**Background**

Small warehouses and workshops move pallets between dock, store and line all day. They want a driverless low-lift pallet truck: it picks up a pallet, lifts it clear of the floor, carries it and sets it down. We are a specialist maker and sell through dealers, whose technicians commission and repair trucks on site with hand tools. Our works cuts, machines, welds and coats metal; regional suppliers cast, forge, mould, print and cut gears, and supply rubber, hydraulics and electronics.

**Goals**

- Carry 1,500 kg with its centre 600 mm from the fork heel.
- Raise the forks at least 100 mm within 4 s.
- Travel laden at 1 m/s or more.
- Work 4 h of mixed duty on one charge.
- Let a person walking with the truck take over by hand. The hand control withstands a 300 N pull in any direction.
- After a fault, set the load down and be pushed clear without power.

**Constraints**

- 200 trucks a year.
- Pallets are 1,000 x 1,200 mm, open underneath, entered along their length. Their entries are 100 mm high and made for forks 600 mm over their outer edges.
- In driverless travel: at most 1,950 mm long, 1,000 mm wide (no wider than the pallet) and 2,300 mm high with the load raised.
- Turning radius at most 1.75 m over the outermost corner.
- At most 450 kg without load, for customers' upper floors.
- 48 V, to suit the dealers' chargers.
- One person changes the battery by hand, lifting no more than 15 kg.
- Level, dry, dusty indoor floors, 5 to 40 °C, with people about. ISO 3691-4 and EN 1175 apply.

**Design reasoning**

**1,500 kg through a 100 mm entry**

The load asks for 14.7 kN of lift, but only through 100 mm. A truck that carries the pallet beyond its wheels fails at once. With 1,200 mm forks, the length limit leaves 750 mm on the drive side of the heel. Even a weight at the very end of that would need 1,500 x 600 / 750 = 1,200 kg, and the whole truck may weigh 450. So wheels go under the load, inside the forks, and press down through the open pallet as it rises.

With the forks down, the load wheels stand 990 mm behind the heel and the drive wheel 262 mm in front of it. The payload puts 14.7 x 862 / 1,252 / 2 = 5.1 kN on each load wheel. Raised, the wheels swing in to about 939 mm and carry 5.3 kN of it. The rollers are rated at 700 kg, or 6.9 kN.

Each roller sits on an arm of 150 mm, and a rod pushes the arm's pin at a lever of 30.6 mm. The rod works hardest as the lift starts, with the arm lying flat. Payload and some fork weight then make 5.3 kN a wheel: 5.3 x 150 / 30.6 = 26 kN in each rod. A cylinder in each fork would be the direct way. At 18 MPa it needs a 43 mm bore, and with its walls it no longer fits the 47 mm under the fork's top sheet. Two cylinders would also have to keep step. One cylinder in the heel tower and a crank that pushes both rods lift heel and tips together.

The rods are 40 x 25 flat bar, 890 mm between pins, and buckle at π² x 210,000 x 52,100 / 890² = 136 kN. Their 18 mm pins run in 25 mm composite bushes at 58 MPa, so the pins are induction hardened and ground. An M16 x 1.5 adjuster sets each fork's height at the tip.

The forks are 80 mm high and folded from 6 mm S355. A 25 x 10 bar inside each web brings bending at mid-fork down from about 225 to 75 MPa. The rod's thrust also stretches the fork, which adds 26,000 / 2,080 mm², about 12 MPa. Gussets lead the outer webs' pull on into the tower.

The cylinder has a 45 mm bore, 1,590 mm². Load and frame need about 16.6 kN, and with friction I estimate 18.5. The relief valve opens at 12.5 MPa, which is 19.9 kN. At 50 mm/s the oil carries 0.93 kW, within a 1.2 kW power pack. A check valve holds the load.

**One wheel that drives and steers**

Two drive wheels steered by their speed difference would do without a slewing bearing. But the load wheels don't swivel, so the truck must turn about a point on their axle line, and a differential pair at the front would drag them sideways. One steered wheel, turning 90° each way, can put that point midway between the load wheels. Sprung casters steady the sides.

A 5 N m servo motor at 3,000 rpm, through 28:1, turns a 230 mm wheel at 107 rpm: 1.29 m/s. After losses 125 N m remain, or 1.09 kN at the tyre. Rolling resistance at 2 % of 1,890 kg takes 0.37 kN, and the rest accelerates the laden truck at 0.38 m/s². The 8 N m spring brake gives 8 x 28 / 0.115 = 1.95 kN, about 1 m/s². The gearbox is rated at 250 N m.

For steering at a standstill I estimate 6.6 kN on the tyre, 0.7 friction and a 24 mm mean scrub radius: 110 N m. The 1.27 N m motor, 35:1 reducer and 20:123 gear pair give 273 N m, about 230 after losses, at 84°/s. The slewing ring's 115 mm bore lets the drive shaft through, so the motor stands above the wheel and turns with it. Motors, reducer, gearbox, slewing ring, brake, casters and hydraulics are bought.

**A tiller that stays still**

A tiller fixed to the steered wheel would swing by itself in every driverless turn and could strike someone beside it. Mine steers by wire, through an angle sensor, and stands still until someone takes it. A gas spring raises it, and switches allow manual travel only over part of its swing. Turned through 90°, its grips would pass the posts by only about 25 mm and could crush a hand. So the swivel stops end its turn at 55° each way, where about 105 mm stay free, and the controller turns the wheel 90 / 55 = 1.64° for each degree of tiller, which keeps the wheel's 90°. A 300 N pull loads the upper swivel bush with 3.2 kN, or 5.7 MPa.

**Eyes, power and leads**

Two safety scanners look out of the bumper's corners, 112 mm above the floor, above a pressure-sensitive edge. The navigation lidar stands on posts so that it sees over most loads.

At a mean draw of 260 W, 4 h asks for 1,040 Wh. Lead-acid at about 35 Wh/kg would weigh 30 kg. A 48 V, 23 Ah lithium iron phosphate pack weighs 11.5 kg and slides out through the heel with its hatch, plugging itself in as it returns.

Pump and cylinder barrel both ride on the fork frame, so the hose doesn't flex with the stroke. Leads between frame and chassis hang in loops for the 120 mm lift, and those to the traction motor have slack for steering. The tiller's leads pass through its hollow spindle, and the control box's through the posts.

**Two hundred a year**

At this volume the structure is laser-cut and folded steel, which needs no dedicated tools. Welding distorts, so bearing seats and pivot bores are reamed, bored or milled afterwards; the crank's bores are reached through a hole in each tower side. Pins, hubs and spindle are turned, and the steering gears hobbed. The large cover is vacuum formed in ABS on one tool, from 5 mm sheet that thins to about 2.8. Decks and tiller shells need bosses and close edges, so they are injection moulded with 3 mm walls and draft. Throttle wings and belly button are sintered.

The power pack, crank, wheel arms and cylinder go into the finished fork frame first. The chassis then slides in from the front, and the guide rods drop through both. Slewing ring, gearbox and wheel come from below, motors from above. Scanners, tiller, decks, posts and box follow, then battery and cover. For service, six screws free the cover, and each scanner lifts out under its own lid.

**Against the brief**

The model doesn't yet have the longer tiller and the higher control box that I ask for below. They hold up its release, as does a supplier's word on the steering motor's second shaft end.

- 1,500 kg at 600 mm: to be tested. A pallet that rests against the 14 mm thick pallet switches has its centre at 614 mm. The relief valve leaves only 7 % over my estimate; if it opens too soon it must be set higher, and the cylinder is rated at 18 MPa. The heel welds, at an estimated 160 MPa, need a fatigue calculation and a load test.
- Pallet: met. Forks are 80 mm high when down, for entries of 100, and the 600 asked for over both.
- Lift: met, 120 mm in 2.4 s at the rated speed, against 100 in 4 s.
- 1 m/s laden: met bumper first, at 1.29 m/s. Missed fork first: the scanners don't cover the forks, so I hold that to 0.3 m/s, as I do travel with the wheel turned more than 45°. Is that enough for you, for fetching and setting down pallets in marked bays? Faster needs a safety scanner that sees past the load.
- Four hours: to be tested. 1,104 Wh / 260 W gives 4.2 h with a new pack. One that has lost 6 % of its capacity falls short at that draw. If tests confirm the draw, the pack needs more cells, within the 2 kg left for it. Unbroken laden shuttling may get only about 2 h.
- Taking over by hand: missed. Key switch and tiller provide it, but at the tiller's lowest driving angle the grips stand only about 160 mm beyond the bumper, close to the operator's legs. The tiller's arm must grow until the bumper stays clear of the operator's feet, and needs a stronger gas spring to raise it. The length has to be worked out, and the control box must rise with it to stay clear of the grips.
- 300 N on the hand control: to be tested. The swivel's bush (5.7 MPa of some 140), its stops (about 60 of 235) and the arm's tube (under 20 of 235) pass by calculation at the present length, and have to be worked out again for the longer arm; yokes, pivot and moulded grips still need a load test.
- Without power: to be tested. A knob lowers the forks and a lever frees the brake, but both lie under the cover. The steering stays geared to its motor, so the truck is best pushed straight. To straighten a wheel that stops in a turn, that motor has a second shaft end past the encoder at its top, with an 8 mm hexagon for a spanner; 110 / (35 x 123 / 20) = 0.5 N m, before losses, turns it, and 90° at the wheel takes 54 turns. A supplier has yet to confirm this shaft end.
- Size: met as drawn. 1,734 long of 1,950, 878 wide of 1,000 over the safety edge, 1,900 high and 2,020 raised, of 2,300. That leaves 280 for a higher control box, to be checked once the tiller's length is known.
- Turning radius: met, 1.56 m with forks down and 1.51 m raised, under the 1.75 m.
- Mass: met. The truck comes to 353 kg, and my sums allow 390; the limit is 450.
- 48 V: met as a voltage. Whether the dealers' chargers suit the lithium pack and its socket is to be tested; I need their charging curve and plug from you first.
- Battery change: met, about 13 kg with the hatch, of 15 allowed.
- Repair with hand tools: not shown yet. Cover, units and drive wheel are screwed on, but a tool's reach to each has to be tried.
- Dust and temperature: to be tested. The slewing ring is sealed and no unit has a fan. The heat in the closed control box at 40 °C has to be worked out.
- ISO 3691-4 and EN 1175: to be tested, once the safety functions' performance levels and the stopping distances within the scanners' fields are calculated.

design.py (build123d, millimetres) builds the pieces and their assembly, and ends with product, the parts list, where each made piece names the folder of its shop programs. Its other words: bodies: what moves as one, the first standing still; joins: how the copies of a body hold; joints: a tree, each at 0 in the pose drawn; stops: copies that meet at the end of a range; loops: pins that close a linkage; couples: gears, screws, belts and cables; rolls: how it runs on the floor; cables: drawn only; order: each copy with the way it comes from, and how far; show: about six seconds of the product at work; along: threaded on before the wire is fixed; carries: the load of its use; yearly: how many are made in a year; spec: the ratings, loads, sizes and flows of such a product; drives: what moves each axis; tools: tool points with their payload; unit: two parts of one bought reducer or screw. Part 1 of 5:

FILE: design.py
"""Driverless low-lift pallet truck, 1500 kg. x runs from the fork tips to the drive end; the heel is at x = 0."""

import functools
import math

from build123d import *


CUT, KEEP = Mode.SUBTRACT, Mode.INTERSECT
SIDES = (-1, 1)
X, Y, Z = Vector(1, 0, 0), Vector(0, 1, 0), Vector(0, 0, 1)
PLAN, SIDE, END = Plane.XY, Plane.XZ, Plane.YZ  # sketches in (x, y), (x, z) and (y, z)
CLEAR = {3: 3.4, 4: 4.5, 5: 5.5, 6: 6.6, 8: 9, 10: 11, 12: 13.5}  # ISO 273 clearance holes
PITCH = {3: 0.5, 4: 0.7, 5: 0.8, 6: 1, 8: 1.25, 10: 1.5, 12: 1.75, 16: 2}
PANEL_HOLE, PANEL_KEY = 22.3, (3.2, 24.1)  # IEC 60947-5-1 panel devices, and the notch for those that are turned
STEM_L = 16  # their thread
FIT, PRESS = 0.04, 0.04  # play that comes off a pin, and the interference of its seat
BEARING_SEAT = 46.98  # N7 for bearings 6204
RIVET_NUTS = {"Box rivet nut": (8, 11, 16, 1.5, 19, 8), "Beam rivet nut": (6, 9, 13, 1.5, 16.5, 6.5), "Neck rivet nut": (6, 9, 9.9, 0.6, 13.9, 6.5)}  # thread, hole, head, its height, body, thread's length


def polar(r, angle, centre=(0, 0)):
    return centre[0] + r * math.cos(math.radians(angle)), centre[1] + r * math.sin(math.radians(angle))


def circle_of(d, count, start=0):
    return [polar(d / 2, start + 360 * k / count) for k in range(count)]


def grid(us, vs):
    return [(u, v) for u in us for v in vs]


# Forks, for open-bottom pallets of 1000 x 1200 (ISO 6780)
LIFT = 120
FORK_L, FORK_W, FORK_Y, FORK_TOP, FORK_T, FORK_R = 1200, 170, 215, 80, 6, 10
FRAME_Z = 27  # ground clearance of forks and tower
WEB_LOW, NOSE_X, NOSE_Z, NOSE_T, NOSE_HALF, NOSE_R = 10, -1090, 36, 5, 50, 40
TIP_SENSOR_X, TIP_SENSOR_Z = 1 - FORK_L, 55  # its lens lies behind the nose's face
BOSS_D, BOSS_L = 34, 15
STIFFENER_L, STIFFENER_W, STIFFENER_T = 720, 25, 10  # a foot along each web, from the heel to where the web deepens
GUSSET_L, GUSSET_TOE = 80, 4  # behind the heel plate, it leads the outer foot's pull into the outer cheek

# Lift linkage, as (x, z)
LOAD_WHEEL_D, LOAD_WHEEL_W, LOAD_BEARING_Y = 74, 93, 45
LOAD_AXLE = (-990, LOAD_WHEEL_D / 2)
ARM_PIVOT = (-840, 30)
ARM_PIN = polar(34, 90 - 26, ARM_PIVOT)
ARM_GAP, ARM_T, ARM_HUB_D, ARM_DOWEL_Y = 100, 12, 35, 35
CRANK = (42, 97)
CRANK_PIN = polar(45, -60, CRANK)
LEVER_L, LEVER_ANGLE, TIE_R, TIE_D, TIE_WALL = 195, 2, 70, 30, 4
LEVER_PIN = polar(LEVER_L, LEVER_ANGLE, CRANK)
LINK_TOP, LINK_Y = (205, 288), 160
LINK_L = math.dist(LEVER_PIN, LINK_TOP)
CRANK_HUB_D, CRANK_HUB_L = 45, 148
SHIM_RING, BUSH_FLANGE, CRANK_FLOAT = (28, 20, 2), 1.5, 0.5  # DIN 988; rings of 0.5 to 2 are picked at assembly, to suit the welded cheeks
EYE_T, EYE_R, LUG_T, LUG_Y = 20, 15, 10, 10.5  # an eye runs between two lugs
ROD_EYE_T, ROD_LUG_Y, ROD_PIN_D, ROD_BUSH_D = 25, 13, 18, 20  # 26 kN put 58 MPa on the rods' bushes
PIN_FLAT, KEEPER, KEEPER_L = 9.5, 6, 20  # a bar beside the flat on each rod pin's head keeps it from turning
ROD_W, ROD_H, ROD_DROP, ROD_EYE_L, ADJUSTER_EYE_L, ADJUSTER_L, ROD_GAP = 40, 25, 4, 70, 40, 90, 95  # the rod buckles at about five times its load
ADJUSTER_PITCH, ADJUSTER_RELIEF = 1.5, 13.7  # M16 x 1.5 and DIN 76; half a turn sets the fork's tip by 3.7
ROD_L = math.sqrt(math.dist(ARM_PIN, CRANK_PIN) ** 2 - ROD_DROP ** 2)
ROD_SLOPE = math.degrees(math.atan2(CRANK_PIN[1] - ARM_PIN[1], CRANK_PIN[0] - ARM_PIN[0]) + math.atan2(ROD_DROP, ROD_L))
LINK_GRIP, ROD_GRIP = (2 * (y + LUG_T) + 0.5 for y in (LUG_Y, ROD_LUG_Y))
CLIPS = {16: (15.2, 1, 3.7, 2.2), 18: (17, 1.2, 3.9, 2.4), 20: (19, 1.2, 4, 2.6), 35: (33, 1.5, 5.6, 3.9)}  # DIN 471: groove, thickness, lug, width

# Heel tower
TOWER_L, TOWER_HALF, TOWER_KNEE, TOWER_TOP_HALF, TOWER_TOP = 170, 340, 345, 190, 695
HEEL_T, SIDE_T, SIDE_R, TOP_T, PANEL_X, PANEL_T = 10, 8, 18, 20, 165, 2
TOWER_LEAN = math.degrees(math.atan2(TOWER_HALF - TOWER_TOP_HALF, TOWER_TOP - TOWER_KNEE))
TOP_Z = TOWER_TOP - TOP_T
SHELF_Z, SHELF_T, CHEEK_T, CHEEK_GAP = 155, 10, 10, 158
SHELF_DRAINS = grid((30, 130), (-200, 200))  # under the power pack and the battery
SHELF_TOP, CHEEK_FACES = SHELF_Z + SHELF_T, (FORK_Y - CHEEK_GAP / 2, FORK_Y + CHEEK_GAP / 2 + CHEEK_T)
CRANK_GRIP = CHEEK_GAP + 2 * CHEEK_T + 2 * SHIM_RING[2] + 0.4  # two rings under the circlip take up cheeks that stand up to 4 too wide
CRANK_HUB_Y = CHEEK_FACES[0] + SHIM_RING[2] + CRANK_FLOAT + BUSH_FLANGE + CRANK_HUB_L / 2  # the inner cheeks alone locate the crank; 4.5 stay open at the outer ones
LASHING_HOLE, SIDE_STOP, RATING_PLATE, RATING_T = (80, 280), (114, 607), (94, 440), 1  # places as (x, z)
STOP_PLATE_D, STOP_PLATE_T = 46, 3  # a thin panel for the stop button, let into the side under its disc
ISOLATOR_AT, ISOLATOR_HOLE, ISOLATOR_SCREWS = (125, 535), 52, grid((-27, 27), (-27, 27))  # in the far side, within reach beside any load
BORING_HOLE = 28  # in line with the crank, for the reamer and a drift; a flush plug shuts it
CRANE_HOLES = grid((40,), (-55, 55))  # for two M12 eye bolts (DIN 580), 300 above the centre of gravity
PAD_Y, PAD_Z, PAD_H, PAD_SCREWS, LEAD_Y, PAD_LEAD_Z = 315, 212, 256, (-105, 105), 317, 135
PANEL_SCREWS = [*grid((-300, -205, 205, 300), (SHELF_Z + SHELF_T / 2,)), *grid((-174, -154, 154, 174), (TOP_Z + TOP_T / 2,))]  # all lie beside the deck
PANEL_ARCH = 556  # it stays behind the deck when the forks are up, so that no finger gets in
GUIDE_X, GUIDE_Y, GUIDE_D, GUIDE_TUBE_D, GUIDE_CAP_T = 60, 105, 30, 48, 5
GUIDE_SEAT, GUIDE_SPIGOT, GUIDE_FLOAT = GUIDE_D + 0.1, 24, 1  # in the tower top and the shelf; the far rod is set to its tube in slots
GUIDE_TUBE_BORE, GUIDE_BUSH_D, GUIDE_BUSH_DEEP = 32, 34, 32
GUIDE_Z = SHELF_TOP + LIFT  # the tubes' ends are the stops of the lift
RAM_X, RAM_LUG_H, RAM_LUG_T, RAM_LUG_Y, RAM_BORE, RAM_D = 110, 25, 12, 13, 45, 55
RAM_PORT, PUMP_PORT, PORT_D, PORT_PITCH, PORT_DEEP, HOSE_BEND = (-38, -46), (102, 22), 13.16, 1.337, 12, 90  # G 1/4 (ISO 228), and the least radius of a 1SN hose
RAM_GRIP = 2 * (RAM_LUG_Y + RAM_LUG_T) + 0.5
BATTERY, BATTERY_Y, BATTERY_SCREWS, BATTERY_PLAY = (155, 140, 260), 211, grid((-45, 45), (40, 220)), 2
GRIP_SLOT, GRIP_Z = (100, 32), 170  # a hand reaches through the hatch into the pack's recessed grip
DOCK_X, DOCK_W, DOCK_H, DOCK_PINS, DOCK_SCREWS = 115, 60, 28, (-9, 9), grid((140,), (-24, 24))  # the pack plugs itself in as it slides home
RUNNER_T, RUNNER_W = 6, 90
BATTERY_AT, BATTERY_TOP = (BATTERY[0] / 2, BATTERY_Y), SHELF_TOP + BATTERY[2]
RUNNER_Z = BATTERY_TOP + BATTERY_PLAY
HATCH_T, HATCH_SCREWS = 4, [*grid((150, 270), (146,)), *grid((150, 270), (447,))]  # the battery slides out with its hatch, over the far fork
PACK_AT, PUMP_X, PACK_SCREWS = (-195, 335), 50, grid((-50, 50), (-17, 17))  # on the heel plate, (y, z)
VALVE_END, KNOB_TRAVEL, KNOB_HOLE = (140, -16), 3, 30  # a knob on the lowering valve lets the forks down by hand, through a hole in the front panel
SENSOR_PORT = (35, -42)  # G 1/4, behind the check valve: its sensor weighs the load
CONTACTORS, CONTACTOR_SCREWS = ((-292, 215), (170, 510)), grid((0,), (-35, 35))  # the pump's and the main one
FUSE_AT, FUSE_SCREWS = (215, 502), grid((0,), (-42, 42))
LIFT_SWITCH, SWITCH_SCREWS = (GUIDE_X + GUIDE_TUBE_D / 2 + 8, GUIDE_Y), (-8, 8)  # 3 from the guide tube, one at each of its ends
JUNCTION, HARNESS_HOLE, POWER_HOLE = (0, 540, 150, 110, 44), (130, 85), 20  # y, z and size on the heel plate; the power lead rises inside the near post
PRECHARGE = (0, 638, 86, 30, 30)  # y, z and size on the heel plate
LEAD_D, HARNESS_D, SKIRT_LEAD_D, TIP_LEAD_Y, TIP_LEAD, SHELF_LEAD_X = 16, 22, 18, FORK_Y + 62, (32, 58), 26  # holes for cable bushes

# Chassis and bumper
STEER_X = 262
CHASSIS_X, CHASSIS_Z, SKIRT_X, SKIRT_HALF, SKIRT_T, SKIRT_R = 173, 30, 407, 195, 8, 64
PLATE_TOP, PLATE_T, TONGUE_X, TONGUE_HALF = 337.5, 20, 28, 136
PLATE_Z = PLATE_TOP - PLATE_T
SEAT_Z, SEAT_PLAY, MOTOR_HOLE = PLATE_Z + 2.5, 0.1, 190  # the slewing ring's recess, milled after welding
COLUMN_T, COLUMN_X, COLUMN_TOP, COLUMN_SCREWS = 12, 330, 570, (200, 305)
DECK_TOP, BUMPER_T, WALL_T, WALL_R, WALL_LOW = 140, 8, 4, 100, 78
BUMPER_REAR_HALF, BUMPER_KNEE, BUMPER_HALF, BUMPER_X, DECK_X = 335, 352, 415, 510, 474
EDGE_T, EDGE_H, EDGE_FROM = 24, 44, BUMPER_KNEE + 10
EDGE_Z = CHASSIS_Z + EDGE_H / 2
RAIL_H, RAIL_DEEP, RAIL_BACK, RAIL_LIP, RAIL_MOUTH = 25, 9, 2, 1.5, 14  # the C-rail into which the safety edge clips
RAIL_SCREWS, RAIL_END_SCREW = grid(range(-300, 301, 120), (EDGE_Z,)), (385, EDGE_Z)  # along the front, and on each flank
CASTER_AT, CASTER_D, CASTER_TRAIL, CASTER_SCREWS = (268, 285), 70, 22, grid((-30, 30), (-30, 30))
CASTER_PLATE, SHIM_T = 80, 2  # shims set each caster to 600 N, and come out as the drive tyre wears
DECK_PLUG_AT, DECK_HOLE, DECK_PLUG_D = (282, 224), 32, 40  # over the leads' way through the skirt
SCANNER_AT, SCANNER_AIM, SCANNER_SCREWS = (425, 365), 45, grid((-22, 22), (-22, 22))  # each faces its corner, so that its 270 degrees take in the front and its flank
SCANNER_SOCKET, SCAN_H = (-52, 22, 24), 64  # the scan plane, over the scanner's foot
SCANNER_EARS, SCANNER_PLATE_T, DISC_STACK = [(-14, -54), (-14, 54), (-71, 0)], 4, (12.5, 6.2, 6)  # three screws on disc springs level it, by 0.6 each way
SCANNER_Z = CHASSIS_Z + BUMPER_T + DISC_STACK[2] + SCANNER_PLATE_T
SLIT_FROM, SLIT_TO, SLIT_H = 54, 184, 16  # along the flank; through this slit the scanner sees back past the tower
LID_FROM, LID_LAP, LID_T, DECK_R = (360, 296), 22, 4, 65  # each scanner lifts out through the deck's corner
LID_SCREWS = [(LID_FROM[0] - LID_LAP / 2, LID_FROM[1] - LID_LAP / 2), (LID_FROM[0] - LID_LAP / 2, BUMPER_HALF - 20), (DECK_X - 16, LID_FROM[1] - LID_LAP / 2)]
OBSTACLE_Z, OBSTACLE_SCREWS = 210, grid((-46, 46), (0,))  # a sensor on the skirt sees what hangs above the scan plane
TRACTION_DRIVE, STEERING_DRIVE = (255, 415, 150, 90, 44), (245, 521, 130, 70, 36)  # x, z and size on the column
PLUG_BLOCK, TILLER_LEAD = (0, 234, 184, 24, 26), (322, -70)  # y, x and size on the tiller plate, with 70 free over its plugs; a hole in the plate
PLUGS, PLUG_PITCH = 16, 10.5
PLATE_LEAD, SKIRT_LEAD, EDGE_LEAD, EDGE_LEAD_D = (345, 152), (308, 105), -240, 8  # ways for the bumper's leads

# Steered drive unit
WHEEL_D, WHEEL_W, RIM_D, HUB_FACE, HUB_T, HUB_SCREWS = 230, 85, 190, -22, 14, circle_of(80, 6)
AXLE_Z = WHEEL_D / 2
SLEW_D, SLEW_BORE, SLEW_H, SLEW_TRACK = 240, 115, 28, 178
SLEW_Z, SLEW_SINK, RING_SINK = SEAT_Z - SLEW_H, 8.6, 13.5
SLEW_OUTER, SLEW_INNER = circle_of(217, 12, 15), circle_of(139, 12)
MODULE, RING_TEETH, PINION_TEETH, BACKLASH = 2, 123, 20, 0.2
PINION_Y, PINION_TURN, PINION_BORE, PINION_L, PINION_HUB_D = MODULE * (RING_TEETH + PINION_TEETH) / 2, 4.5, 20, 40, 34
GEAR_Z, GEAR_W, NECK_D = 265, 22, 90
KEY_W, KEY_L, KEY_SUNK, KEYWAY_TO = 6, 36, 3.5, 12.8  # DIN 6885; 100 MPa on its flank at the peak torque
GEARBOX_Z, GEARBOX_SCREWS = 236, [polar(109, a) for a in (29, 151, 209, 250, 290, 331)]
HELICAL, BEVEL, LAYSHAFT_Y = 3.5, 8, 67.5
MOTOR_Z, MOTOR_L, MOTOR_W, MOTOR_PILOT, MOTOR_SCREWS = PLATE_Z + 40, 143, 130, 110, circle_of(145, 4, 45)  # the flange of a 130 servo frame
BRAKE_H, BRAKE_SCREWS, ENCODER_SCREWS = 43, circle_of(90, 3, 60), circle_of(52, 2, 90)
RELEASE_REACH, RELEASE_TURN = 88, 30  # the brake's hand release, under the cover
STOP_PIN_Z, STOP_PIN_R = PLATE_TOP + 9, 109
ZERO_SWITCH_X = STEER_X + STOP_PIN_R + 8  # 3 from the pin's end
REDUCER_RATIO, REDUCER_H, REDUCER_PILOT, REDUCER_SCREWS, SERVO_SCREWS = 35, 94, 40, grid((-40, 40), (-20, 20)), circle_of(70, 4, 45)

# Drive cover: at each height, the wing's half width, the side's half width at rear and front, the front's x and the corner radii
COVER_X, COVER_T, COVER_Z = 175, 2.8, 265  # the wall is drawn from 5 mm sheet
COVER_ROWS = [(240, 340, 211, 199, SKIRT_X + COVER_T, 75, 34), (340, 340, 211, 199, SKIRT_X + COVER_T, 75, 34), (690, 194, 166, 156, 390, 80, 14)]
COVER_CROWN = [(150, 684.5), (282, 678, 30), (338, 622, 30), (430, 617.5)]
TILLER_PLATE_X, BRACKET_X, BRACKET = 389, 198, (8, 105, 15)  # a bar on each side of the skirt holds the cover's wing
BRACKET_Z = PLATE_Z - BRACKET[2] / 2
COVER_SCREWS = {SKIRT_X: grid((-85, 85), (295,)), TILLER_PLATE_X: grid((-45, 45), (COLUMN_TOP + 5,)), BRACKET_X: grid((-285, 285), (BRACKET_Z,))}  # by the x of their seats
DECK_OPENING = [(150, -146), (376, -136, 62), (376, 136, 62), (150, 146)]
SHELL_T, WELL_D, WELL_Z, WELL_REACH = 3, 136, 623, 50  # the wall of all mouldings; the well round the tiller, drawn out to each side for its full lock
DECK_POSTS = {90: [*grid((250,), (-100, 100)), *grid((190,), (-27, 27))], 35: [*grid((358,), (-70, 70)), *grid((303,), (-90, 90))]}  # standoffs by length
DECK_SEAM = 290  # behind it the deck lifts off, and before it it slides out from under the tiller
CONSOLE_X, CONSOLE_Z, CONSOLE_YS = 207, 686, (-100, -50, 0, 60)  # charging socket, key, main switch and gauge

# Tiller
SWIVEL_X, TILLER_PLATE_T, HOUSING_D, HOUSING_H, HOUSING_SCREWS = 322, 10, 60, 58, circle_of(74, 4, 45)
TILLER_PLATE_TOP, SPINDLE_TOP = COLUMN_TOP + TILLER_PLATE_T, COLUMN_TOP + HOUSING_H + 10
ANGLE_SENSOR_SCREWS, JOURNAL_D, JOURNAL_SEAT, SPINDLE_BORE = grid((0,), (-42, 42)), 35, 39, 12
TILLER_SWITCH, DRIVE_ZONE, CAM_R, CHEEK_R = (-24, 0), (10, 55), 31, 18  # a switch in each yoke sees its cheek's cam over this part of the swing
TILLER_STOP, STOP_REACH, CHEEK_BACK, CHEEK_FRONT = 12, 30, 22, 29  # two bars across the yokes stop the cheeks' edges
SPINDLE_D, SPINDLE_T, SWIVEL_LUG, SWIVEL_STOP_Y, SWIVEL_STOP_T = 76, 8, (56, 20), 47, 10
SWIVEL_STOP_X = SWIVEL_X - SWIVEL_LUG[1] / 2
SWIVEL_LOCK = 55  # each way; over 100 stay free between the grips and the posts
FRICTION_RING, FRICTION_GAP = (51, 4), 3.3  # a greased O-ring keeps the tiller from swinging by itself
TILLER_PIVOT, TILLER_LEAN, TILLER_SWING = (335, 672), 8, 65
YOKE_Y, YOKE_T, STRUT_FOOT, STRUT_S = 8.7, 10, (26, -19), 175
ARM_DEEP, ARM_WIDE, ARM_WALL, ARM_FROM, ARM_TO, ARM_CHEEK_T = 60, 40, 3, 70, 222, 6
TILLER_GRIP = ARM_WIDE + 2 * ARM_CHEEK_T + 0.5
HEAD_BEND, NECK_L, NECK_SCREWS = 16, 66, grid((0,), (30, 54))
NECK_SEAT = ARM_DEEP / 2 + RIVET_NUTS["Neck rivet nut"][3]
HEAD_L, HEAD_HALF, HEAD_DEEP, HEAD_DRAFT, GRIP_D, THROTTLE_S = 245, 42, 36, 2, 28, 212
HEAD_BUTTONS = [(-92, 104), (-64, 112), (0, 150), (64, 112), (92, 104)]  # lift, lower and horn
SHELL_SCREWS, THROTTLE_SCREWS = [(0, 100), (0, 185), (-175, 110), (175, 110)], grid((-23,), (THROTTLE_S - 19, THROTTLE_S + 19))
BELLY_TRAVEL, BELLY_STROKE, BELLY_GUIDE, THROTTLE_SQUARE, THROTTLE_SEAT = 5, 4.5, 16, 6, 22  # the button lands on the switch's guide before the plunger bottoms

# Posts, control box and sensor head
POST_X, POST_Y, POST_W, POST_WALL, FOOT_T, FOOT_SCREWS = 80, 160, 50, 4, 10, grid((-42, 42), (-14, 14))
POST_TOP, POST_INLET, BOX_INLET, INLET_D, OUTLET_D = 1755, 810, 1400, 24, 20
BOX_X, BOX_FRONT, BOX_W, BOX_H, BOX_Z, BOX_T, DOOR_LIP, DOOR_GAP = POST_X + POST_W / 2 + 1.5, 280, 800, 400, 1400, 2, 22, 4.5
BOX_RIM, GASKET_T = BOX_FRONT - 2 * BOX_T - 3.5, 5
BOX_SCREWS = grid((-POST_Y, POST_Y), (BOX_Z - 150, BOX_Z + 150))
HINGE_R, HINGE_ZS, HINGE_SCREWS, HINGE_REACH = 6, (1262, 1542), (-12, 12), 13
HINGE_X, HINGE_Y = BOX_FRONT - DOOR_LIP - 4, -BOX_W / 2 - HINGE_R
LAMP_Z, DOOR_DEVICES, LOCK_Y, BOX_STOP, AERIAL, BUZZER = 1555, (-255, -85, 0, 85, 255), 350, (180, 1540), (190, 170), (150, 0)
TRAY_X, TRAY_T = BOX_X + BOX_T + 5, 6
UNITS = {"Navigation computer": (-275, 1400, 170, 150, 62), "Safety controller": (-20, 1480, 135, 100, 90), "Network switch": (275, 1490, 120, 90, 40),
         "Converter": (275, 1320, 150, 95, 45), "Terminal block": (10, 1385, 220, 30, 50), "Fuse block": (118, 1310, 110, 50, 60)}  # y, z and size on the mounting plate
BOARD_AT, BOARD, BOARD_SCREWS, BOARD_LIFT = (-20, 1295), (120, 80, 1.6), grid((-54, 54), (-34, 34)), 8
BOARD_PLUGS = {"supply": (-38, 32), "bus": (-20, 32), "inputs": (22, 32), "coils": (-25, -32), "enable": (-42, -32), "lamps": (22, -32)}
BEAM_TOP, BEAM_H, BEAM_X, BEAM_W, BEAM_T = 1765, 62, (POST_X - POST_W / 2 - 4.5, 135), 420, 3
BEAM_SCREWS = grid((-POST_Y - 11, -POST_Y + 11, POST_Y - 11, POST_Y + 11), (1730,))
LIDAR_X, LIDAR_SCREWS, PILLARS, PILLAR_D = 93, grid((-20, 20), (-20, 20)), grid((75,), (-72, 72)), 12
BEACON_LEAD = (PILLARS[1][0], PILLARS[1][1] - 14)
HOOD_X, HOOD, HOOD_TOP, HOOD_T, BEACON_X = 75, (120, 190, 44), 1835, 2, 62
SPOT_AT, CAMERA_Z, CAMERA_SCREWS = (88, 1733), 1722, (-45, 45)
SPOT_D, SPOT_X, SPOT_REACH, SPOT_TILT = 70, 70, 45, 65  # each lamp shines down behind the box, and marks the floor 620 outside the bumper
SPOT_GRIP, SPOT_YOKE_T = SPOT_D + 2, 3


# Features

def path(corners, closed=False):
    """Lines through corners (u, v), each rounded by its third number."""
    ends, edges = [], []
    for k, corner in enumerate(corners):
        p, r = Vector(*corner[:2]), corner[2] if len(corner) > 2 else 0
        if not r:
            ends.append((p, None, p))
            continue
        a, b = ((Vector(*corners[j % len(corners)][:2]) - p).normalized() for j in (k - 1, k + 1))
        half = math.radians(a.get_angle(b)) / 2
        ends.append((p + a * r / math.tan(half), p + (a + b).normalized() * (r / math.sin(half) - r), p + b * r / math.tan(half)))
    for k, (start, middle, end) in enumerate(ends):
        if middle is not None:
            edges.append(Edge.make_three_point_arc(start, middle, end))
        if (closed or k + 1 < len(ends)) and (ends[(k + 1) % len(ends)][0] - end).length > 1e-6:
            edges.append(Edge.make_line(end, ends[(k + 1) % len(ends)][0]))
    return Wire(edges)


def outline(*corners):
    return Face(path(corners, True))


def shifted(corners, by):
    """The open line through corners, moved to its left."""
    points = [Vector(*c[:2]) for c in corners]
    lefts = [Z.cross((b - a).normalized()) for a, b in zip(points, points[1:])]
    moved = []
    for c, p, m, n in zip(corners, points, [lefts[0], *lefts], [*lefts, lefts[-1]]):
        q = p + (m + n) * by / (1 + m.dot(n))
        moved.append((q.X, q.Y, c[2] - math.copysign(1, m.cross(n).Z) * by) if len(c) > 2 else (q.X, q.Y))
    return moved


def inset(corners, by):
    """The closed, anticlockwise outline through corners, moved inward."""
    return outline(*shifted([corners[-1][:2], *corners, corners[0][:2]], by)[1:-1])


def strip(t, *corners):
    """The section of a bent sheet: one of its faces, and t of metal to the left."""
    return outline(*corners, *shifted(corners, t)[::-1])


def mirrored(*corners):
    """Corners of the near half in (x, y), and on through those of the far half."""
    return [*corners, *((c[0], -c[1], *c[2:]) for c in corners[::-1])]


def both_ways(*corners):
    """Corners of the far half in (y, z), and on through those of the near half."""
    return [*corners, *((-c[0], *c[1:]) for c in corners[::-1])]


def rectangle(u0, u1, v0, v1, r=0):
    return outline((u0, v0, r), (u1, v0, r), (u1, v1, r), (u0, v1, r))


def slot(place, width, play):
    """A hole that is drawn out by play each way along v."""
    return rectangle(place[0] - width / 2, place[0] + width / 2, place[1] - width / 2 - play, place[1] + width / 2 + play, width / 2)


def keyed_hole(place=(0, 0), angle=0):
    """A panel device's hole with its notch."""
    half, a = PANEL_HOLE / 2, PANEL_KEY[0] / 2
    u, far = math.sqrt(half ** 2 - a ** 2), PANEL_KEY[1] - half
    return Pos(*place) * Rot(0, 0, angle) * Face(Wire([Edge.make_three_point_arc((u, a), (-half, 0), (u, -a)), *path([(u, -a), (far, -a), (far, a), (u, a)]).edges()]))


def lever(a, ra, b, rb):
    """Two discs and their common tangents."""
    way = math.degrees(math.atan2(b[1] - a[1], b[0] - a[0]))
    side = math.degrees(math.acos((ra - rb) / math.dist(a, b)))
    big, small = [polar(ra, way + k, a) for k in (side, 180, -side)], [polar(rb, way + k, b) for k in (-side, 0, side)]
    return Face(Wire([Edge.make_three_point_arc(*big), Edge.make_line(big[2], small[0]), Edge.make_three_point_arc(*small), Edge.make_line(small[2], big[0])]))


def prism(face, plane, start, end, mode=Mode.ADD):
    """Extrudes a sketch on PLAN, SIDE or END from start to end along z, y or x."""
    way = Vector(*map(abs, plane.z_dir))
    extrude(Pos(way * start) * (plane * face), amount=end - start, dir=way, mode=mode)


def block(x0, x1, y0, y1, z0, z1, r=0, mode=Mode.ADD):
    prism(rectangle(x0, x1, y0, y1, r), PLAN, z0, z1, mode)


def rounds(d, plane, places, start, end, mode=Mode.ADD):
    prism(Sketch([Pos(*p) * Face(Wire.make_circle(d / 2)) for p in places]), plane, start, end, mode)


def holes(d, plane, places, start, end):
    rounds(d, plane, places, start, end, CUT)


def turned(*corners, mode=Mode.ADD):
    """Revolves corners (diameter, z) about z."""
    revolve(SIDE * outline(*((c[0] / 2, *c[1:]) for c in corners)), Axis.Z, mode=mode)


def sleeve(d, bore, z0, z1, edge=0.5):
    inside = [(bore + 2 * edge, z1), (bore, z1 - edge), (bore, z0 + edge), (bore + 2 * edge, z0)] if bore else [(0, z1), (0, z0)]
    turned((d - 2 * edge, z0), (d, z0 + edge), (d, z1 - edge), (d - 2 * edge, z1), *inside)


def cones(d0, d1, plane, places, start, end, mode=Mode.ADD):
    way = Vector(*map(abs, plane.z_dir))
    add([Solid.make_cone(d0 / 2, d1 / 2, abs(end - start), Plane(plane.from_local_coords(p) + way * start, z_dir=way * (end - start))) for p in places], mode=mode)


def hexagon(flats, z0, z1, mode=Mode.ADD):
    prism(outline(*circle_of(flats / math.cos(math.pi / 6), 6)), PLAN, z0, z1, mode)


def around(centre, places):
    return [(centre[0] + u, centre[1] + v) for u, v in places]


def less(a, b):
    return a[0] - b[0], a[1] - b[1]


def at(point, way=Z, across=None):
    """The place whose z points along way."""
    return Location(Plane(origin=point, x_dir=across or (Y if abs(Vector(way).X) > 0.9 else X), z_dir=way))


def pan(length, width, height, t):
    """A tray folded from one sheet, open upward. Its relieved corners are welded shut and ground after folding"""
    a, b, bend = length / 2, width / 2, 2 * t
    with BuildPart() as tray:
        for plane, half, other in ((SIDE, a, b), (END, b, a)):
            prism(strip(t, (-half, height), (-half, 0, bend), (half, 0, bend), (half, height)), plane, bend - other, other - bend)
        for s in SIDES:
            block(*sorted((s * a, s * (a - t))), t + 0.3 - b, b - t - 0.3, bend + t, height)
            block(t + 0.3 - a, a - t - 0.3, *sorted((s * b, s * (b - t))), bend + t, height)
    return tray.part


def gear(teeth):
    """An involute wheel with a tooth on +x."""
    r, angle = MODULE * teeth / 2, math.radians(20)
    base, tip, root = r * math.cos(angle), r + MODULE, r - 1.25 * MODULE
    involute = lambda a: math.tan(a) - a
    half = lambda q: math.degrees((math.pi * MODULE / 2 - BACKLASH) / (2 * r) + involute(angle) - involute(math.acos(min(base / q, 1))))
    low, edges, step = max(base, root + 0.3 * MODULE), [], 360 / teeth
    foot = half(low) + math.degrees(0.25 * MODULE / root)
    for k in range(teeth):
        flank = lambda s: [polar(q, k * step + s * half(q)) for q in (low, (low + tip) / 2, tip)]
        up, down = flank(-1), flank(1)[::-1]
        edges += [Edge.make_line(polar(root, k * step - foot), up[0]), Edge.make_three_point_arc(*up), Edge.make_line(up[2], down[0]), Edge.make_three_point_arc(*down),
                  Edge.make_line(down[2], polar(root, k * step + foot)), Edge.make_line(polar(root, k * step + foot), polar(root, (k + 1) * step - foot))]
    return Face(Wire(edges))


O = [(0, 0)]


# Fork frame

NOSE_LINE = mirrored((NOSE_X, -FORK_W / 2), (-FORK_L, -NOSE_HALF, NOSE_R + NOSE_T))[::-1]
TOWER_LINE = [(TOWER_HALF, FRAME_Z), (TOWER_HALF, TOWER_KNEE, SIDE_R + SIDE_T), (TOWER_TOP_HALF, TOWER_TOP)]
TOWER_INSIDE = shifted(TOWER_LINE, SIDE_T)


def tower_half(z, inside=0):
    return TOWER_HALF - (z - TOWER_KNEE) * math.tan(math.radians(TOWER_LEAN)) - inside / math.cos(math.radians(TOWER_LEAN))


def on_tower(place, side):
    """A place on the sloping side, with z pointing out of it."""
    lean = math.radians(TOWER_LEAN)
    return at((place[0], side * tower_half(place[1]), place[1]), Vector(0, side * math.cos(lean), math.sin(lean)))


def make_fork():
    half, bend = FORK_W / 2, FORK_R + FORK_T
    with BuildPart() as fork:
        prism(strip(FORK_T, *both_ways((half, WEB_LOW), (half, FORK_TOP, bend))), END, NOSE_X, 0)
        prism(outline((0, 0), (0, FRAME_Z), (-640, FRAME_Z), (-720, WEB_LOW), (-880, WEB_LOW), (-960, FRAME_Z - 4), (NOSE_X, NOSE_Z), (NOSE_X, 0)), SIDE, -half, half, CUT)
        prism(outline(*NOSE_LINE), PLAN, FORK_TOP - FORK_T, FORK_TOP)
        for s in SIDES:  # bend reliefs
            block(NOSE_X - 8, NOSE_X, *sorted((s * (half - bend), s * FORK_W)), 0, FORK_TOP, mode=CUT)
        block(LOAD_AXLE[0] - 55, LOAD_AXLE[0] + 75, -52, 52, 0, FORK_TOP, 20, CUT)  # wheel window
        block(ARM_PIVOT[0] - 36, ARM_PIVOT[0] + 50, -28, 28, 0, FORK_TOP, 10, CUT)  # room for the rod's eye
        holes(23, SIDE, [ARM_PIVOT], -half, half)
    return fork.part


def make_fork_nose():
    with BuildPart() as nose:
        start = Vector(*NOSE_LINE[0]) + (Vector(*NOSE_LINE[1][:2]) - Vector(*NOSE_LINE[0])).normalized() * 2  # the weld's root gap
        prism(strip(NOSE_T, *mirrored((start.X, start.Y), NOSE_LINE[1])), PLAN, NOSE_Z, FORK_TOP - FORK_T)
        holes(12, END, [(0, TIP_SENSOR_Z)], -FORK_L, -FORK_L + NOSE_T)  # M12 x 1
    return nose.part


def make_fork_stiffener():
    with BuildPart() as bar:
        block(-STIFFENER_L, 0, -STIFFENER_W / 2, STIFFENER_W / 2, -STIFFENER_T / 2, STIFFENER_T / 2)
    return bar.part


def make_heel_gusset():
    """Its square corner lies between the heel plate and the outer cheek."""
    with BuildPart() as gusset:
        prism(outline((0, 0), (GUSSET_L, 0), (GUSSET_L, GUSSET_TOE), (GUSSET_TOE, STIFFENER_W), (0, STIFFENER_W)), PLAN, -STIFFENER_T / 2, STIFFENER_T / 2)
    return gusset.part


def make_pivot_boss():
    with BuildPart() as boss:
        sleeve(BOSS_D, 23, 0, BOSS_L)
    return boss.part


def make_heel_plate():
    with BuildPart() as plate:
        prism(outline(*both_ways(*TOWER_INSIDE[:2], (tower_half(TOP_Z, SIDE_T), TOP_Z))), END, 0, HEEL_T)
        for s in SIDES:
            prism(rectangle(s * FORK_Y - 17, s * FORK_Y + 17, 0, FORK_TOP - FORK_T, 8), END, 0, HEEL_T, CUT)  # push rod
            holes(LEAD_D, END, [(s * TIP_LEAD_Y, TIP_LEAD[1])], 0, HEEL_T)
            holes(12.5, END, [(s * LEAD_Y, PAD_LEAD_Z)], 0, HEEL_T)  # the pallet switch's lead
            holes(5, END, [(s * PAD_Y, PAD_Z + z) for z in PAD_SCREWS], 0, HEEL_T)
        half = BATTERY[1] / 2 + 2 * BATTERY_PLAY
        prism(rectangle(BATTERY_Y - half, BATTERY_Y + half, SHELF_TOP, RUNNER_Z, 3), END, 0, HEEL_T, CUT)  # the battery's way out, flush with shelf and runner
        holes(6, END, [*around(PACK_AT, PACK_SCREWS), *HATCH_SCREWS], 0, HEEL_T)
        holes(5, END, [*(p for c in CONTACTORS for p in around(c, CONTACTOR_SCREWS)), *around(FUSE_AT, FUSE_SCREWS)], 0, HEEL_T)
        holes(4, END, [*unit_screws(JUNCTION), *unit_screws(PRECHARGE)], 0, HEEL_T)
    return plate.part


def tower_side():
    with BuildPart() as side:
        prism(strip(SIDE_T, *TOWER_LINE), END, 0, TOWER_L)
        holes(25, SIDE, [LASHING_HOLE], TOWER_HALF - SIDE_T, TOWER_HALF)
        holes(BORING_HOLE, SIDE, [CRANK], TOWER_HALF - SIDE_T, TOWER_HALF)
        with Locations(on_tower(SIDE_STOP, 1)):
            Cylinder(STOP_PLATE_D / 2 + 0.1, 4 * SIDE_T, mode=CUT)
    return side.part


def make_far_tower_side():
    with BuildPart() as side:
        add(tower_side())
        with Locations(on_tower(ISOLATOR_AT, 1)):
            Cylinder(ISOLATOR_HOLE / 2, 4 * SIDE_T, mode=CUT)
            with Locations(*ISOLATOR_SCREWS):
                Cylinder(5 / 2, 4 * SIDE_T, mode=CUT)
    return side.part


def make_near_tower_side():
    with BuildPart() as side:
        add(tower_side())
        mirror(about=Plane.XZ, mode=Mode.REPLACE)
    return side.part


def stop_panel(d, t):
    with BuildPart() as disc:
        rounds(d, PLAN, O, 0, t)
        prism(keyed_hole(), PLAN, 0, t, CUT)
    return disc.part


def make_stop_plate():
    return stop_panel(STOP_PLATE_D, STOP_PLATE_T)


def make_rating_plate():
    with BuildPart() as plate:
        block(-38, 38, -50, 50, 0, RATING_T, 5)
    return plate.part


def make_tower_top():
    with BuildPart() as top:
        block(0, PANEL_X, -TOWER_INSIDE[-1][0], TOWER_INSIDE[-1][0], TOP_Z, TOWER_TOP)
        holes(GUIDE_SEAT, PLAN, [(GUIDE_X, -GUIDE_Y)], TOP_Z, TOWER_TOP)
        prism(slot((GUIDE_X, GUIDE_Y), GUIDE_SEAT, GUIDE_FLOAT), PLAN, TOP_Z, TOWER_TOP, CUT)
        holes(HARNESS_D, PLAN, [HARNESS_HOLE], TOP_Z, TOWER_TOP)
        holes(POWER_HOLE, PLAN, [(POST_X, -POST_Y)], TOP_Z, TOWER_TOP)
        holes(12, PLAN, CRANE_HOLES, TOP_Z, TOWER_TOP)
        holes(3, PLAN, around(LIFT_SWITCH, grid((0,), SWITCH_SCREWS)), TOP_Z, TOP_Z + 10)
        holes(8, PLAN, [p for s in SIDES for p in around((POST_X, s * POST_Y), FOOT_SCREWS)], TOP_Z, TOWER_TOP)
        holes(5, END, PANEL_SCREWS[4:], PANEL_X - 12, PANEL_X)
    return top.part


def make_shelf():
    half = TOWER_HALF - SIDE_T
    with BuildPart() as shelf:
        block(HEEL_T, PANEL_X, -half, half, SHELF_Z, SHELF_TOP)
        holes(290, PLAN, [(STEER_X, 0)], SHELF_Z, SHELF_TOP)  # the drive unit's sweep
        holes(GUIDE_SPIGOT, PLAN, [(GUIDE_X, -GUIDE_Y)], SHELF_Z, SHELF_TOP)
        prism(slot((GUIDE_X, GUIDE_Y), GUIDE_SPIGOT + 0.1, GUIDE_FLOAT), PLAN, SHELF_Z, SHELF_TOP, CUT)
        holes(LEAD_D, PLAN, each_side((SHELF_LEAD_X, LEAD_Y)), SHELF_Z, SHELF_TOP)
        holes(CLEAR[6], PLAN, SHELF_DRAINS, SHELF_Z, SHELF_TOP)
        holes(3, PLAN, [(LIFT_SWITCH[0], LIFT_SWITCH[1] + y) for y in SWITCH_SCREWS], SHELF_Z, SHELF_TOP)
        holes(5, END, PANEL_SCREWS[:4], PANEL_X - 12, PANEL_X)
    return shelf.part


def cheek(front, foot, knee, ways):
    with BuildPart() as plate:
        prism(outline((HEEL_T, FRAME_Z), (foot, FRAME_Z), (front, knee, 20), (front, SHELF_Z), (HEEL_T, SHELF_Z)), SIDE, 0, CHEEK_T)
        holes(20, SIDE, [CRANK], 0, CHEEK_T)
        for way in ways:
            holes(LEAD_D, SIDE, [way], 0, CHEEK_T)
    return plate.part


def make_inner_cheek():
    return cheek(78, 20, 90, [])  # its foot is cut back for the tool that bores the guide's slot in the shelf


def make_outer_cheek():
    return cheek(PANEL_X - 5, 90, FORK_TOP, [TIP_LEAD])  # with a way for the tip sensor's lead


def lug(r, height, t, bore):
    with BuildPart() as plate:
        prism(outline((-r - 3, -height), (r + 3, -height), (r, r, r * 0.9), (-r, r, r * 0.9)), SIDE, 0, t)
        holes(bore, SIDE, O, 0, t)
    return plate.part


def make_cylinder_lug():
    return lug(21, RAM_LUG_H, RAM_LUG_T, 20)


def make_front_panel():
    """One half; each comes off to its own side."""
    half, a = TOWER_HALF - SIDE_T - 1, PANEL_T / 2
    with BuildPart() as panel:
        prism(outline((0.5, PANEL_ARCH, 2), (TONGUE_HALF + 12, PANEL_ARCH, 10), (TONGUE_HALF + 12, SHELF_Z, 4), (SKIRT_HALF - 6, SHELF_Z, 4), (SKIRT_HALF - 6, CHASSIS_Z, 4), (half, CHASSIS_Z, 4),
                      (half, TOWER_KNEE - 2), (tower_half(TOWER_TOP, SIDE_T + 1), TOWER_TOP), (0.5, TOWER_TOP)), END, -a, a)
        holes(CLEAR[5], END, [p for p in PANEL_SCREWS if p[0] > 0], -a, a)
        holes(KNOB_HOLE, END, [(-PACK_AT[0] - VALVE_END[1], PACK_AT[1])], -a, a)
    return panel.part


def make_guide_rod():
    length = TOWER_TOP - SHELF_Z
    with BuildPart() as rod:
        turned((0, 0.5), (GUIDE_SPIGOT - 2, 0.5), (GUIDE_SPIGOT - FIT, 1.5), (GUIDE_SPIGOT - FIT, SHELF_T), (GUIDE_D - 2, SHELF_T), (GUIDE_D, SHELF_T + 1), (GUIDE_D, length - 1), (GUIDE_D - 2, length), (0, length))
        holes(10, PLAN, O, 0, 24)
        holes(10, PLAN, O, length - 24, length)
    return rod.part


def make_guide_cap():
    with BuildPart() as cap:
        rounds(42, PLAN, O, 0, GUIDE_CAP_T)
        holes(CLEAR[10], PLAN, O, 0, GUIDE_CAP_T)
    return cap.part


def grip_slot():
    return rectangle(-GRIP_SLOT[0] / 2, GRIP_SLOT[0] / 2, -GRIP_SLOT[1] / 2, GRIP_SLOT[1] / 2, 12)


def make_battery_hatch():
    inner, outer, low, high = BATTERY_Y - BATTERY[1] / 2 - 15, BATTERY_Y + BATTERY[1] / 2 + 15, HATCH_SCREWS[0][1] - 12, HATCH_SCREWS[-1][1] + 12
    with BuildPart() as hatch:
        prism(outline((inner, low, 8), (outer, low, 8), (outer, BATTERY_TOP, 20), (tower_half(high, SIDE_T), high, 8), (inner, high, 8)), END, -HATCH_T, 0)
        holes(CLEAR[6], END, [*HATCH_SCREWS, *around((BATTERY_Y, SHELF_TOP), BATTERY_SCREWS)], -HATCH_T, 0)
        prism(Pos(BATTERY_Y, SHELF_TOP + GRIP_Z) * grip_slot(), END, -HATCH_T, 0, CUT)
    return hatch.part


def make_battery_runner():
    """It keeps the pack level until it is out, and carries its plug."""
    x, top = DOCK_SCREWS[0][0], RUNNER_Z + RUNNER_T
    with BuildPart() as runner:
        prism(outline(*mirrored((HEEL_T, -RUNNER_W / 2), (PANEL_X - 5, -RUNNER_W / 2, 8))), PLAN, RUNNER_Z, top)
        block(x - 8, x + 8, -15, 15, RUNNER_Z, top, 7, CUT)  # the plug's leads
        holes(CLEAR[5], PLAN, DOCK_SCREWS, RUNNER_Z, top)
    return runner.part


# Lift linkage

def make_arm_cheek():
    axle = less(LOAD_AXLE, ARM_PIVOT)
    with BuildPart() as plate:
        prism(lever((0, 0), 20, axle, 20), SIDE, 0, ARM_T)
        holes(20, SIDE, [(0, 0), axle], 0, ARM_T)
        holes(5, PLAN, [(axle[0], ARM_T / 2)], -30, 30)
    return plate.part


def make_arm_hub():
    d, a = ARM_HUB_D, ARM_GAP / 2
    with BuildPart() as hub:  # bevelled for the cheeks' welds
        turned((21, -a), (d - 6, -a), (d, 3 - a), (d, a - 3), (d - 6, a), (21, a), (20, a - 0.5), (20, 0.5 - a))
        holes(5, SIDE, [(0, ARM_DOWEL_Y)], -ARM_HUB_D, ARM_HUB_D)
    return hub.part


def make_arm_lug():
    pin = less(ARM_PIN, ARM_PIVOT)
    with BuildPart() as plate:
        prism(lever((0, 0), 26, pin, EYE_R), SIDE, 0, LUG_T)
        block(-40, 40, 0, LUG_T, -40, 0, mode=CUT)
        holes(ARM_HUB_D, SIDE, O, 0, LUG_T)
        holes(ROD_PIN_D, SIDE, [pin], 0, LUG_T)
    return plate.part


def plain_pin(length, crossing, stock=0):
    with BuildPart() as pin:
        sleeve(20 - FIT + stock, 0, -length / 2, length / 2, 1 + stock / 2)
        holes(5, SIDE, grid((0,), crossing), -20, 20)
    return pin.part


def make_arm_pin(stock=0):
    return plain_pin(FORK_W - 2, (ARM_DOWEL_Y,), stock)


def make_load_axle():
    return plain_pin(ARM_GAP + 2 * ARM_T + 2, (-(ARM_GAP + ARM_T) / 2, (ARM_GAP + ARM_T) / 2))


def spacer(d, bore, length):
    with BuildPart() as ring:
        sleeve(d, bore, 0, length, 0.3)
    return ring.part


def make_wheel_spacer():
    return spacer(27, 20.3, ARM_GAP / 2 - LOAD_BEARING_Y - 0.3)


def make_bearing_spacer():
    return spacer(27, 20.3, 2 * (LOAD_BEARING_Y - 14))


def make_rod_eye():
    top, low = ROD_H / 2 - ROD_DROP, -ROD_H / 2 - ROD_DROP
    with BuildPart() as eye:
        prism(outline((-EYE_R, -EYE_R, EYE_R), (0, -EYE_R), (14, -11, 10), (28, -11, 10), (48, low, 10), (ROD_EYE_L, low), (ROD_EYE_L, top), (24, top, 10), (0, EYE_R), (-EYE_R, EYE_R, EYE_R)), SIDE, -ROD_EYE_T / 2, ROD_EYE_T / 2)
        holes(ROD_BUSH_D, SIDE, O, -ROD_EYE_T, ROD_EYE_T)
    return eye.part


def make_push_rod():
    with BuildPart() as rod:
        block(ROD_EYE_L - ROD_L, -ROD_GAP, -ROD_W / 2, ROD_W / 2, -ROD_H / 2, ROD_H / 2)
        holes(16, END, O, -ROD_GAP - 45, -ROD_GAP)
    return rod.part


def make_adjuster_eye():
    with BuildPart() as eye:
        prism(outline((EYE_R, -EYE_R, EYE_R), (EYE_R, EYE_R, EYE_R), (-6, EYE_R, 10), (-22, 12, 10), (-ADJUSTER_EYE_L, 12), (-ADJUSTER_EYE_L, -12), (-22, -12, 10), (-6, -EYE_R, 10)), SIDE, -ROD_EYE_T / 2, ROD_EYE_T / 2)
        holes(ROD_BUSH_D, SIDE, O, -ROD_EYE_T, ROD_EYE_T)
    return eye.part


def make_adjuster_stud():
    with BuildPart() as stud:
        turned((0, 0), (16, 0), (19, 1.5), (19, 32), (ADJUSTER_RELIEF, 32), (ADJUSTER_RELIEF, 37), (16, 37), (16, ADJUSTER_L - 1), (14, ADJUSTER_L), (0, ADJUSTER_L))
    return stud.part


def make_crank_hub():
    with BuildPart() as hub:
        sleeve(CRANK_HUB_D, 23, -CRANK_HUB_L / 2, CRANK_HUB_L / 2, 1)
    return hub.part


def make_crank_arm():
    pin = less(CRANK_PIN, CRANK)
    with BuildPart() as plate:
        prism(lever((0, 0), 30.5, pin, EYE_R + 1), SIDE, 0, LUG_T)
        holes(CRANK_HUB_D + 0.2, SIDE, O, 0, LUG_T)
        holes(ROD_PIN_D, SIDE, [pin], 0, LUG_T)
    return plate.part


def make_crank_lever():
    tip = less(LEVER_PIN, CRANK)
    with BuildPart() as plate:
        prism(lever((0, 0), 30.5, tip, 19), SIDE, -EYE_T / 2, EYE_T / 2)
        holes(CRANK_HUB_D + 0.2, SIDE, O, -EYE_T, EYE_T)
        holes(18, SIDE, [tip], -EYE_T, EYE_T)
    return plate.part


def make_crank_tie():
    with BuildPart() as tube:
        rounds(TIE_D, SIDE, O, EYE_T / 2 - LINK_Y, LINK_Y - EYE_T / 2)
        holes(TIE_D - 2 * TIE_WALL, SIDE, O, -LINK_Y, LINK_Y)
    return tube.part


def make_link_plate():
    with BuildPart() as plate:
        prism(lever((0, 0), 16, (LINK_L, 0), 16), SIDE, 0, LUG_T)
        holes(16, SIDE, [(0, 0), (LINK_L, 0)], 0, LUG_T)
    return plate.part

def headed_pin(d, grip, seat=0, stock=0):
    """The head bears on z = 0, and a seat under it is pressed into the first lug; the groove is that of DIN 471. stock is left for grinding."""
    groove, clip, shank = CLIPS[d][0], CLIPS[d][1] + 0.1, d - FIT + stock
    end = -grip - clip - 2.5
    neck = [(d + PRESS + stock, 0), (d + PRESS + stock, 1 - seat), (shank, -seat)] if seat else [(shank, 0)]
    with BuildPart() as pin:
        turned((0, 3), (d + 4, 3), (d + 5, 2.5), (d + 5, 0), *neck, (shank, -grip), (groove, -grip), (groove, -grip - clip),
               (shank, -grip - clip), (shank, end + 0.8 + stock / 2), (d - FIT - 1.6, end), (0, end))
    return pin.part


def make_rod_pin():
    """A slip fit: it is drawn by hand to set the rod's length."""
    with BuildPart() as pin:
        add(headed_pin(ROD_PIN_D, ROD_GRIP))
        block(PIN_FLAT, ROD_PIN_D, -ROD_PIN_D, ROD_PIN_D, 0, 3, mode=CUT)
    return pin.part


def make_pin_keeper():
    with BuildPart() as bar:
        block(-KEEPER / 2, KEEPER / 2, -KEEPER_L / 2, KEEPER_L / 2, -KEEPER / 2, KEEPER / 2)
    return bar.part


def make_link_pin(stock=0):
    return headed_pin(16, LINK_GRIP, LUG_T, stock)


def make_crank_pin(stock=0):
    return headed_pin(20, CRANK_GRIP, CHEEK_T, stock)


def make_cylinder_pin():
    return headed_pin(20, RAM_GRIP, RAM_LUG_T)


# Chassis and bumper

SKIRT_LINE = mirrored((CHASSIS_X, -SKIRT_HALF), (SKIRT_X, -SKIRT_HALF, SKIRT_R + SKIRT_T))
WALL_LINE = mirrored((CHASSIS_X, -BUMPER_REAR_HALF), (BUMPER_KNEE, -BUMPER_HALF, 2.5 * WALL_T), (BUMPER_X, -BUMPER_HALF, WALL_R + WALL_T))
DECK_Z, TRAY_TOP = DECK_TOP - BUMPER_T, CHASSIS_Z + BUMPER_T
EDGE_LINE = mirrored((EDGE_FROM, -BUMPER_HALF), WALL_LINE[2])
FLANK = (Vector(BUMPER_KNEE, BUMPER_HALF) - Vector(CHASSIS_X, BUMPER_REAR_HALF)).normalized()
SKIRT_ROOM = [(0, -SKIRT_HALF), *SKIRT_LINE[1:-1], (0, SKIRT_HALF)]


def each_side(centre, places=O):
    return [p for s in SIDES for p in around((centre[0], s * centre[1]), places)]


def unit_screws(unit):
    """The four ears of a boxed unit."""
    return around(unit, grid((12 - unit[2] / 2, unit[2] / 2 - 12), (-unit[3] / 2 - 6, unit[3] / 2 + 6)))


def make_skirt():
    with BuildPart() as skirt:
        prism(strip(SKIRT_T, *SKIRT_LINE), PLAN, CHASSIS_Z, PLATE_Z)
        holes(28, SIDE, [LINK_TOP], -SKIRT_HALF, SKIRT_HALF)  # way in for the link pins
        holes(SKIRT_LEAD_D, SIDE, [SKIRT_LEAD], -SKIRT_HALF, SKIRT_HALF)
        holes(6, END, COVER_SCREWS[SKIRT_X], SKIRT_X - SKIRT_T, SKIRT_X)
        holes(4, END, around((0, OBSTACLE_Z), OBSTACLE_SCREWS), SKIRT_X - SKIRT_T, SKIRT_X)
        holes(12, END, [(0, OBSTACLE_Z)], SKIRT_X - SKIRT_T, SKIRT_X)  # the obstacle sensor's plug
    return skirt.part


def make_drive_plate():
    half, r = SKIRT_HALF - 4, SKIRT_R + SKIRT_T - 4
    with BuildPart() as plate:
        prism(outline(*mirrored((TONGUE_X, -TONGUE_HALF, 15), (CHASSIS_X, -TONGUE_HALF, 10), (CHASSIS_X, -half), (SKIRT_X - 4, -half, r))), PLAN, PLATE_Z, PLATE_TOP)
        holes(MOTOR_HOLE, PLAN, [(STEER_X, 0)], PLATE_Z, PLATE_TOP)
        holes(SLEW_D + SEAT_PLAY, PLAN, [(STEER_X, 0)], PLATE_Z, SEAT_Z)
        holes(REDUCER_PILOT, PLAN, [(STEER_X, PINION_Y)], PLATE_Z, PLATE_TOP)
        holes(GUIDE_TUBE_D + 0.3, PLAN, each_side((GUIDE_X, GUIDE_Y)), PLATE_Z, PLATE_TOP)
        holes(HARNESS_D, PLAN, each_side(PLATE_LEAD), PLATE_Z, PLATE_TOP)
        holes(8, PLAN, around((STEER_X, 0), SLEW_OUTER), PLATE_Z, PLATE_TOP)
        holes(6, PLAN, around((STEER_X, PINION_Y), REDUCER_SCREWS), PLATE_Z, PLATE_TOP)
        holes(3, PLAN, grid((ZERO_SWITCH_X,), SWITCH_SCREWS), PLATE_TOP - 10, PLATE_TOP)
    return plate.part


def guide_tube(seat):
    length, mouth = TOP_Z - GUIDE_Z, GUIDE_BUSH_D + 1
    lead = (mouth - seat) / 2
    with BuildPart() as tube:
        turned((GUIDE_TUBE_D - 2, 0), (GUIDE_TUBE_D, 1), (GUIDE_TUBE_D, length - 1), (GUIDE_TUBE_D - 2, length), (mouth, length), (seat, length - lead), (seat, length - GUIDE_BUSH_DEEP),
               (GUIDE_TUBE_BORE, length - GUIDE_BUSH_DEEP), (GUIDE_TUBE_BORE, GUIDE_BUSH_DEEP), (seat, GUIDE_BUSH_DEEP), (seat, lead), (mouth, 0))
    return tube.part


def make_guide_tube():
    return guide_tube(GUIDE_BUSH_D)


def make_column():
    rear, stop, step = GUIDE_X + GUIDE_TUBE_D / 2, STEER_X - 12, PANEL_ARCH - 6  # the slot's end stops the steering at 93 degrees
    foot = STEER_X - 60  # the welded foot ends short of the reducer's flange and the slewing ring's tapped holes
    with BuildPart() as plate:
        prism(outline((rear, PLATE_TOP), (foot, PLATE_TOP), (foot, PLATE_TOP + 7, 3), (stop, PLATE_TOP + 7), (stop, PLATE_TOP + 20, 4), (COLUMN_X, PLATE_TOP + 20, 8), (COLUMN_X, COLUMN_TOP),
                      (COVER_X + 5, COLUMN_TOP), (COVER_X + 5, step, 6), (rear, step)), SIDE, -COLUMN_T / 2, COLUMN_T / 2)
        holes(28, SIDE, [(RAM_X + 2, PLATE_TOP + RAM_LUG_H + 2)], -COLUMN_T, COLUMN_T)  # way in for the cylinder's pin
        prism(rectangle(118, 162, 430, 530, 14), SIDE, -COLUMN_T, COLUMN_T, CUT)  # cable way
        holes(4, SIDE, [*unit_screws(TRACTION_DRIVE), *unit_screws(STEERING_DRIVE)], -COLUMN_T, COLUMN_T)
        holes(6, PLAN, grid(COLUMN_SCREWS, (0,)), COLUMN_TOP - 16, COLUMN_TOP)
    return plate.part


def make_cover_bracket():
    t, length, high = BRACKET
    with BuildPart() as bar:
        block(-t / 2, t / 2, 0, length, -high / 2, high / 2)
        holes(6, END, [(COVER_SCREWS[BRACKET_X][1][0] - SKIRT_HALF, 0)], -t, t)
    return bar.part


def make_caster_shim():
    a = CASTER_PLATE / 2
    with BuildPart() as shim:
        block(-a, a, -a, a, 0, SHIM_T, 8)
        holes(CLEAR[8], PLAN, CASTER_SCREWS, 0, SHIM_T)
    return shim.part


def make_link_lug():
    return lug(18, PLATE_Z - LINK_TOP[1], EYE_T, 18)


def make_bumper_deck():
    x, y = LID_FROM
    with BuildPart() as deck:
        prism(outline(*mirrored(*WALL_LINE[:2], (x, -BUMPER_HALF), (x, -y, 8), (DECK_X, -y))), PLAN, DECK_Z, DECK_TOP)
        prism(outline(*SKIRT_ROOM), PLAN, DECK_Z, DECK_TOP, CUT)
        holes(CLEAR[8], PLAN, each_side(CASTER_AT, CASTER_SCREWS), DECK_Z, DECK_TOP)
        holes(DECK_HOLE, PLAN, each_side(DECK_PLUG_AT), DECK_Z, DECK_TOP)
        holes(6, PLAN, mirrored(*LID_SCREWS), DECK_Z, DECK_TOP)
    return deck.part


def make_scanner_lid():
    """The far one; the near one is the same, turned over."""
    (x, y), a = less(LID_FROM, (LID_LAP, LID_LAP)), LID_T / 2
    flank = BUMPER_HALF - (BUMPER_KNEE - x) * FLANK.Y / FLANK.X
    with BuildPart() as lid:
        prism(outline((x, y, 6), (DECK_X, y, 4), (DECK_X, BUMPER_HALF, DECK_R), (BUMPER_KNEE, BUMPER_HALF, 10), (x, flank, 4)), PLAN, -a, a)
        holes(CLEAR[6], PLAN, LID_SCREWS, -a, a)
    return lid.part


def make_scanner_plate():
    """x points where the scanner looks; the scanner stands on z = 0."""
    (side, reach), rear = SCANNER_EARS[1], SCANNER_EARS[2][0]
    with BuildPart() as plate:
        prism(outline(*mirrored((rear - 9, -9, 8), (side - 10, -reach - 9, 8), (side + 8, -reach - 9, 8), (31, -28, 8))), PLAN, -SCANNER_PLATE_T, 0)
        holes(CLEAR[6], PLAN, [*SCANNER_SCREWS, *SCANNER_EARS], -SCANNER_PLATE_T, 0)
    return plate.part


def make_bumper_tray():
    with BuildPart() as tray:
        prism(outline(*shifted(WALL_LINE, WALL_T)), PLAN, CHASSIS_Z, TRAY_TOP)
        prism(outline(*SKIRT_ROOM), PLAN, CHASSIS_Z, TRAY_TOP, CUT)
        holes(132, PLAN, each_side(CASTER_AT), CHASSIS_Z, TRAY_TOP)
        holes(6, PLAN, [(ear.position.X, ear.position.Y) for ear in EARS], CHASSIS_Z, TRAY_TOP)
    return tray.part
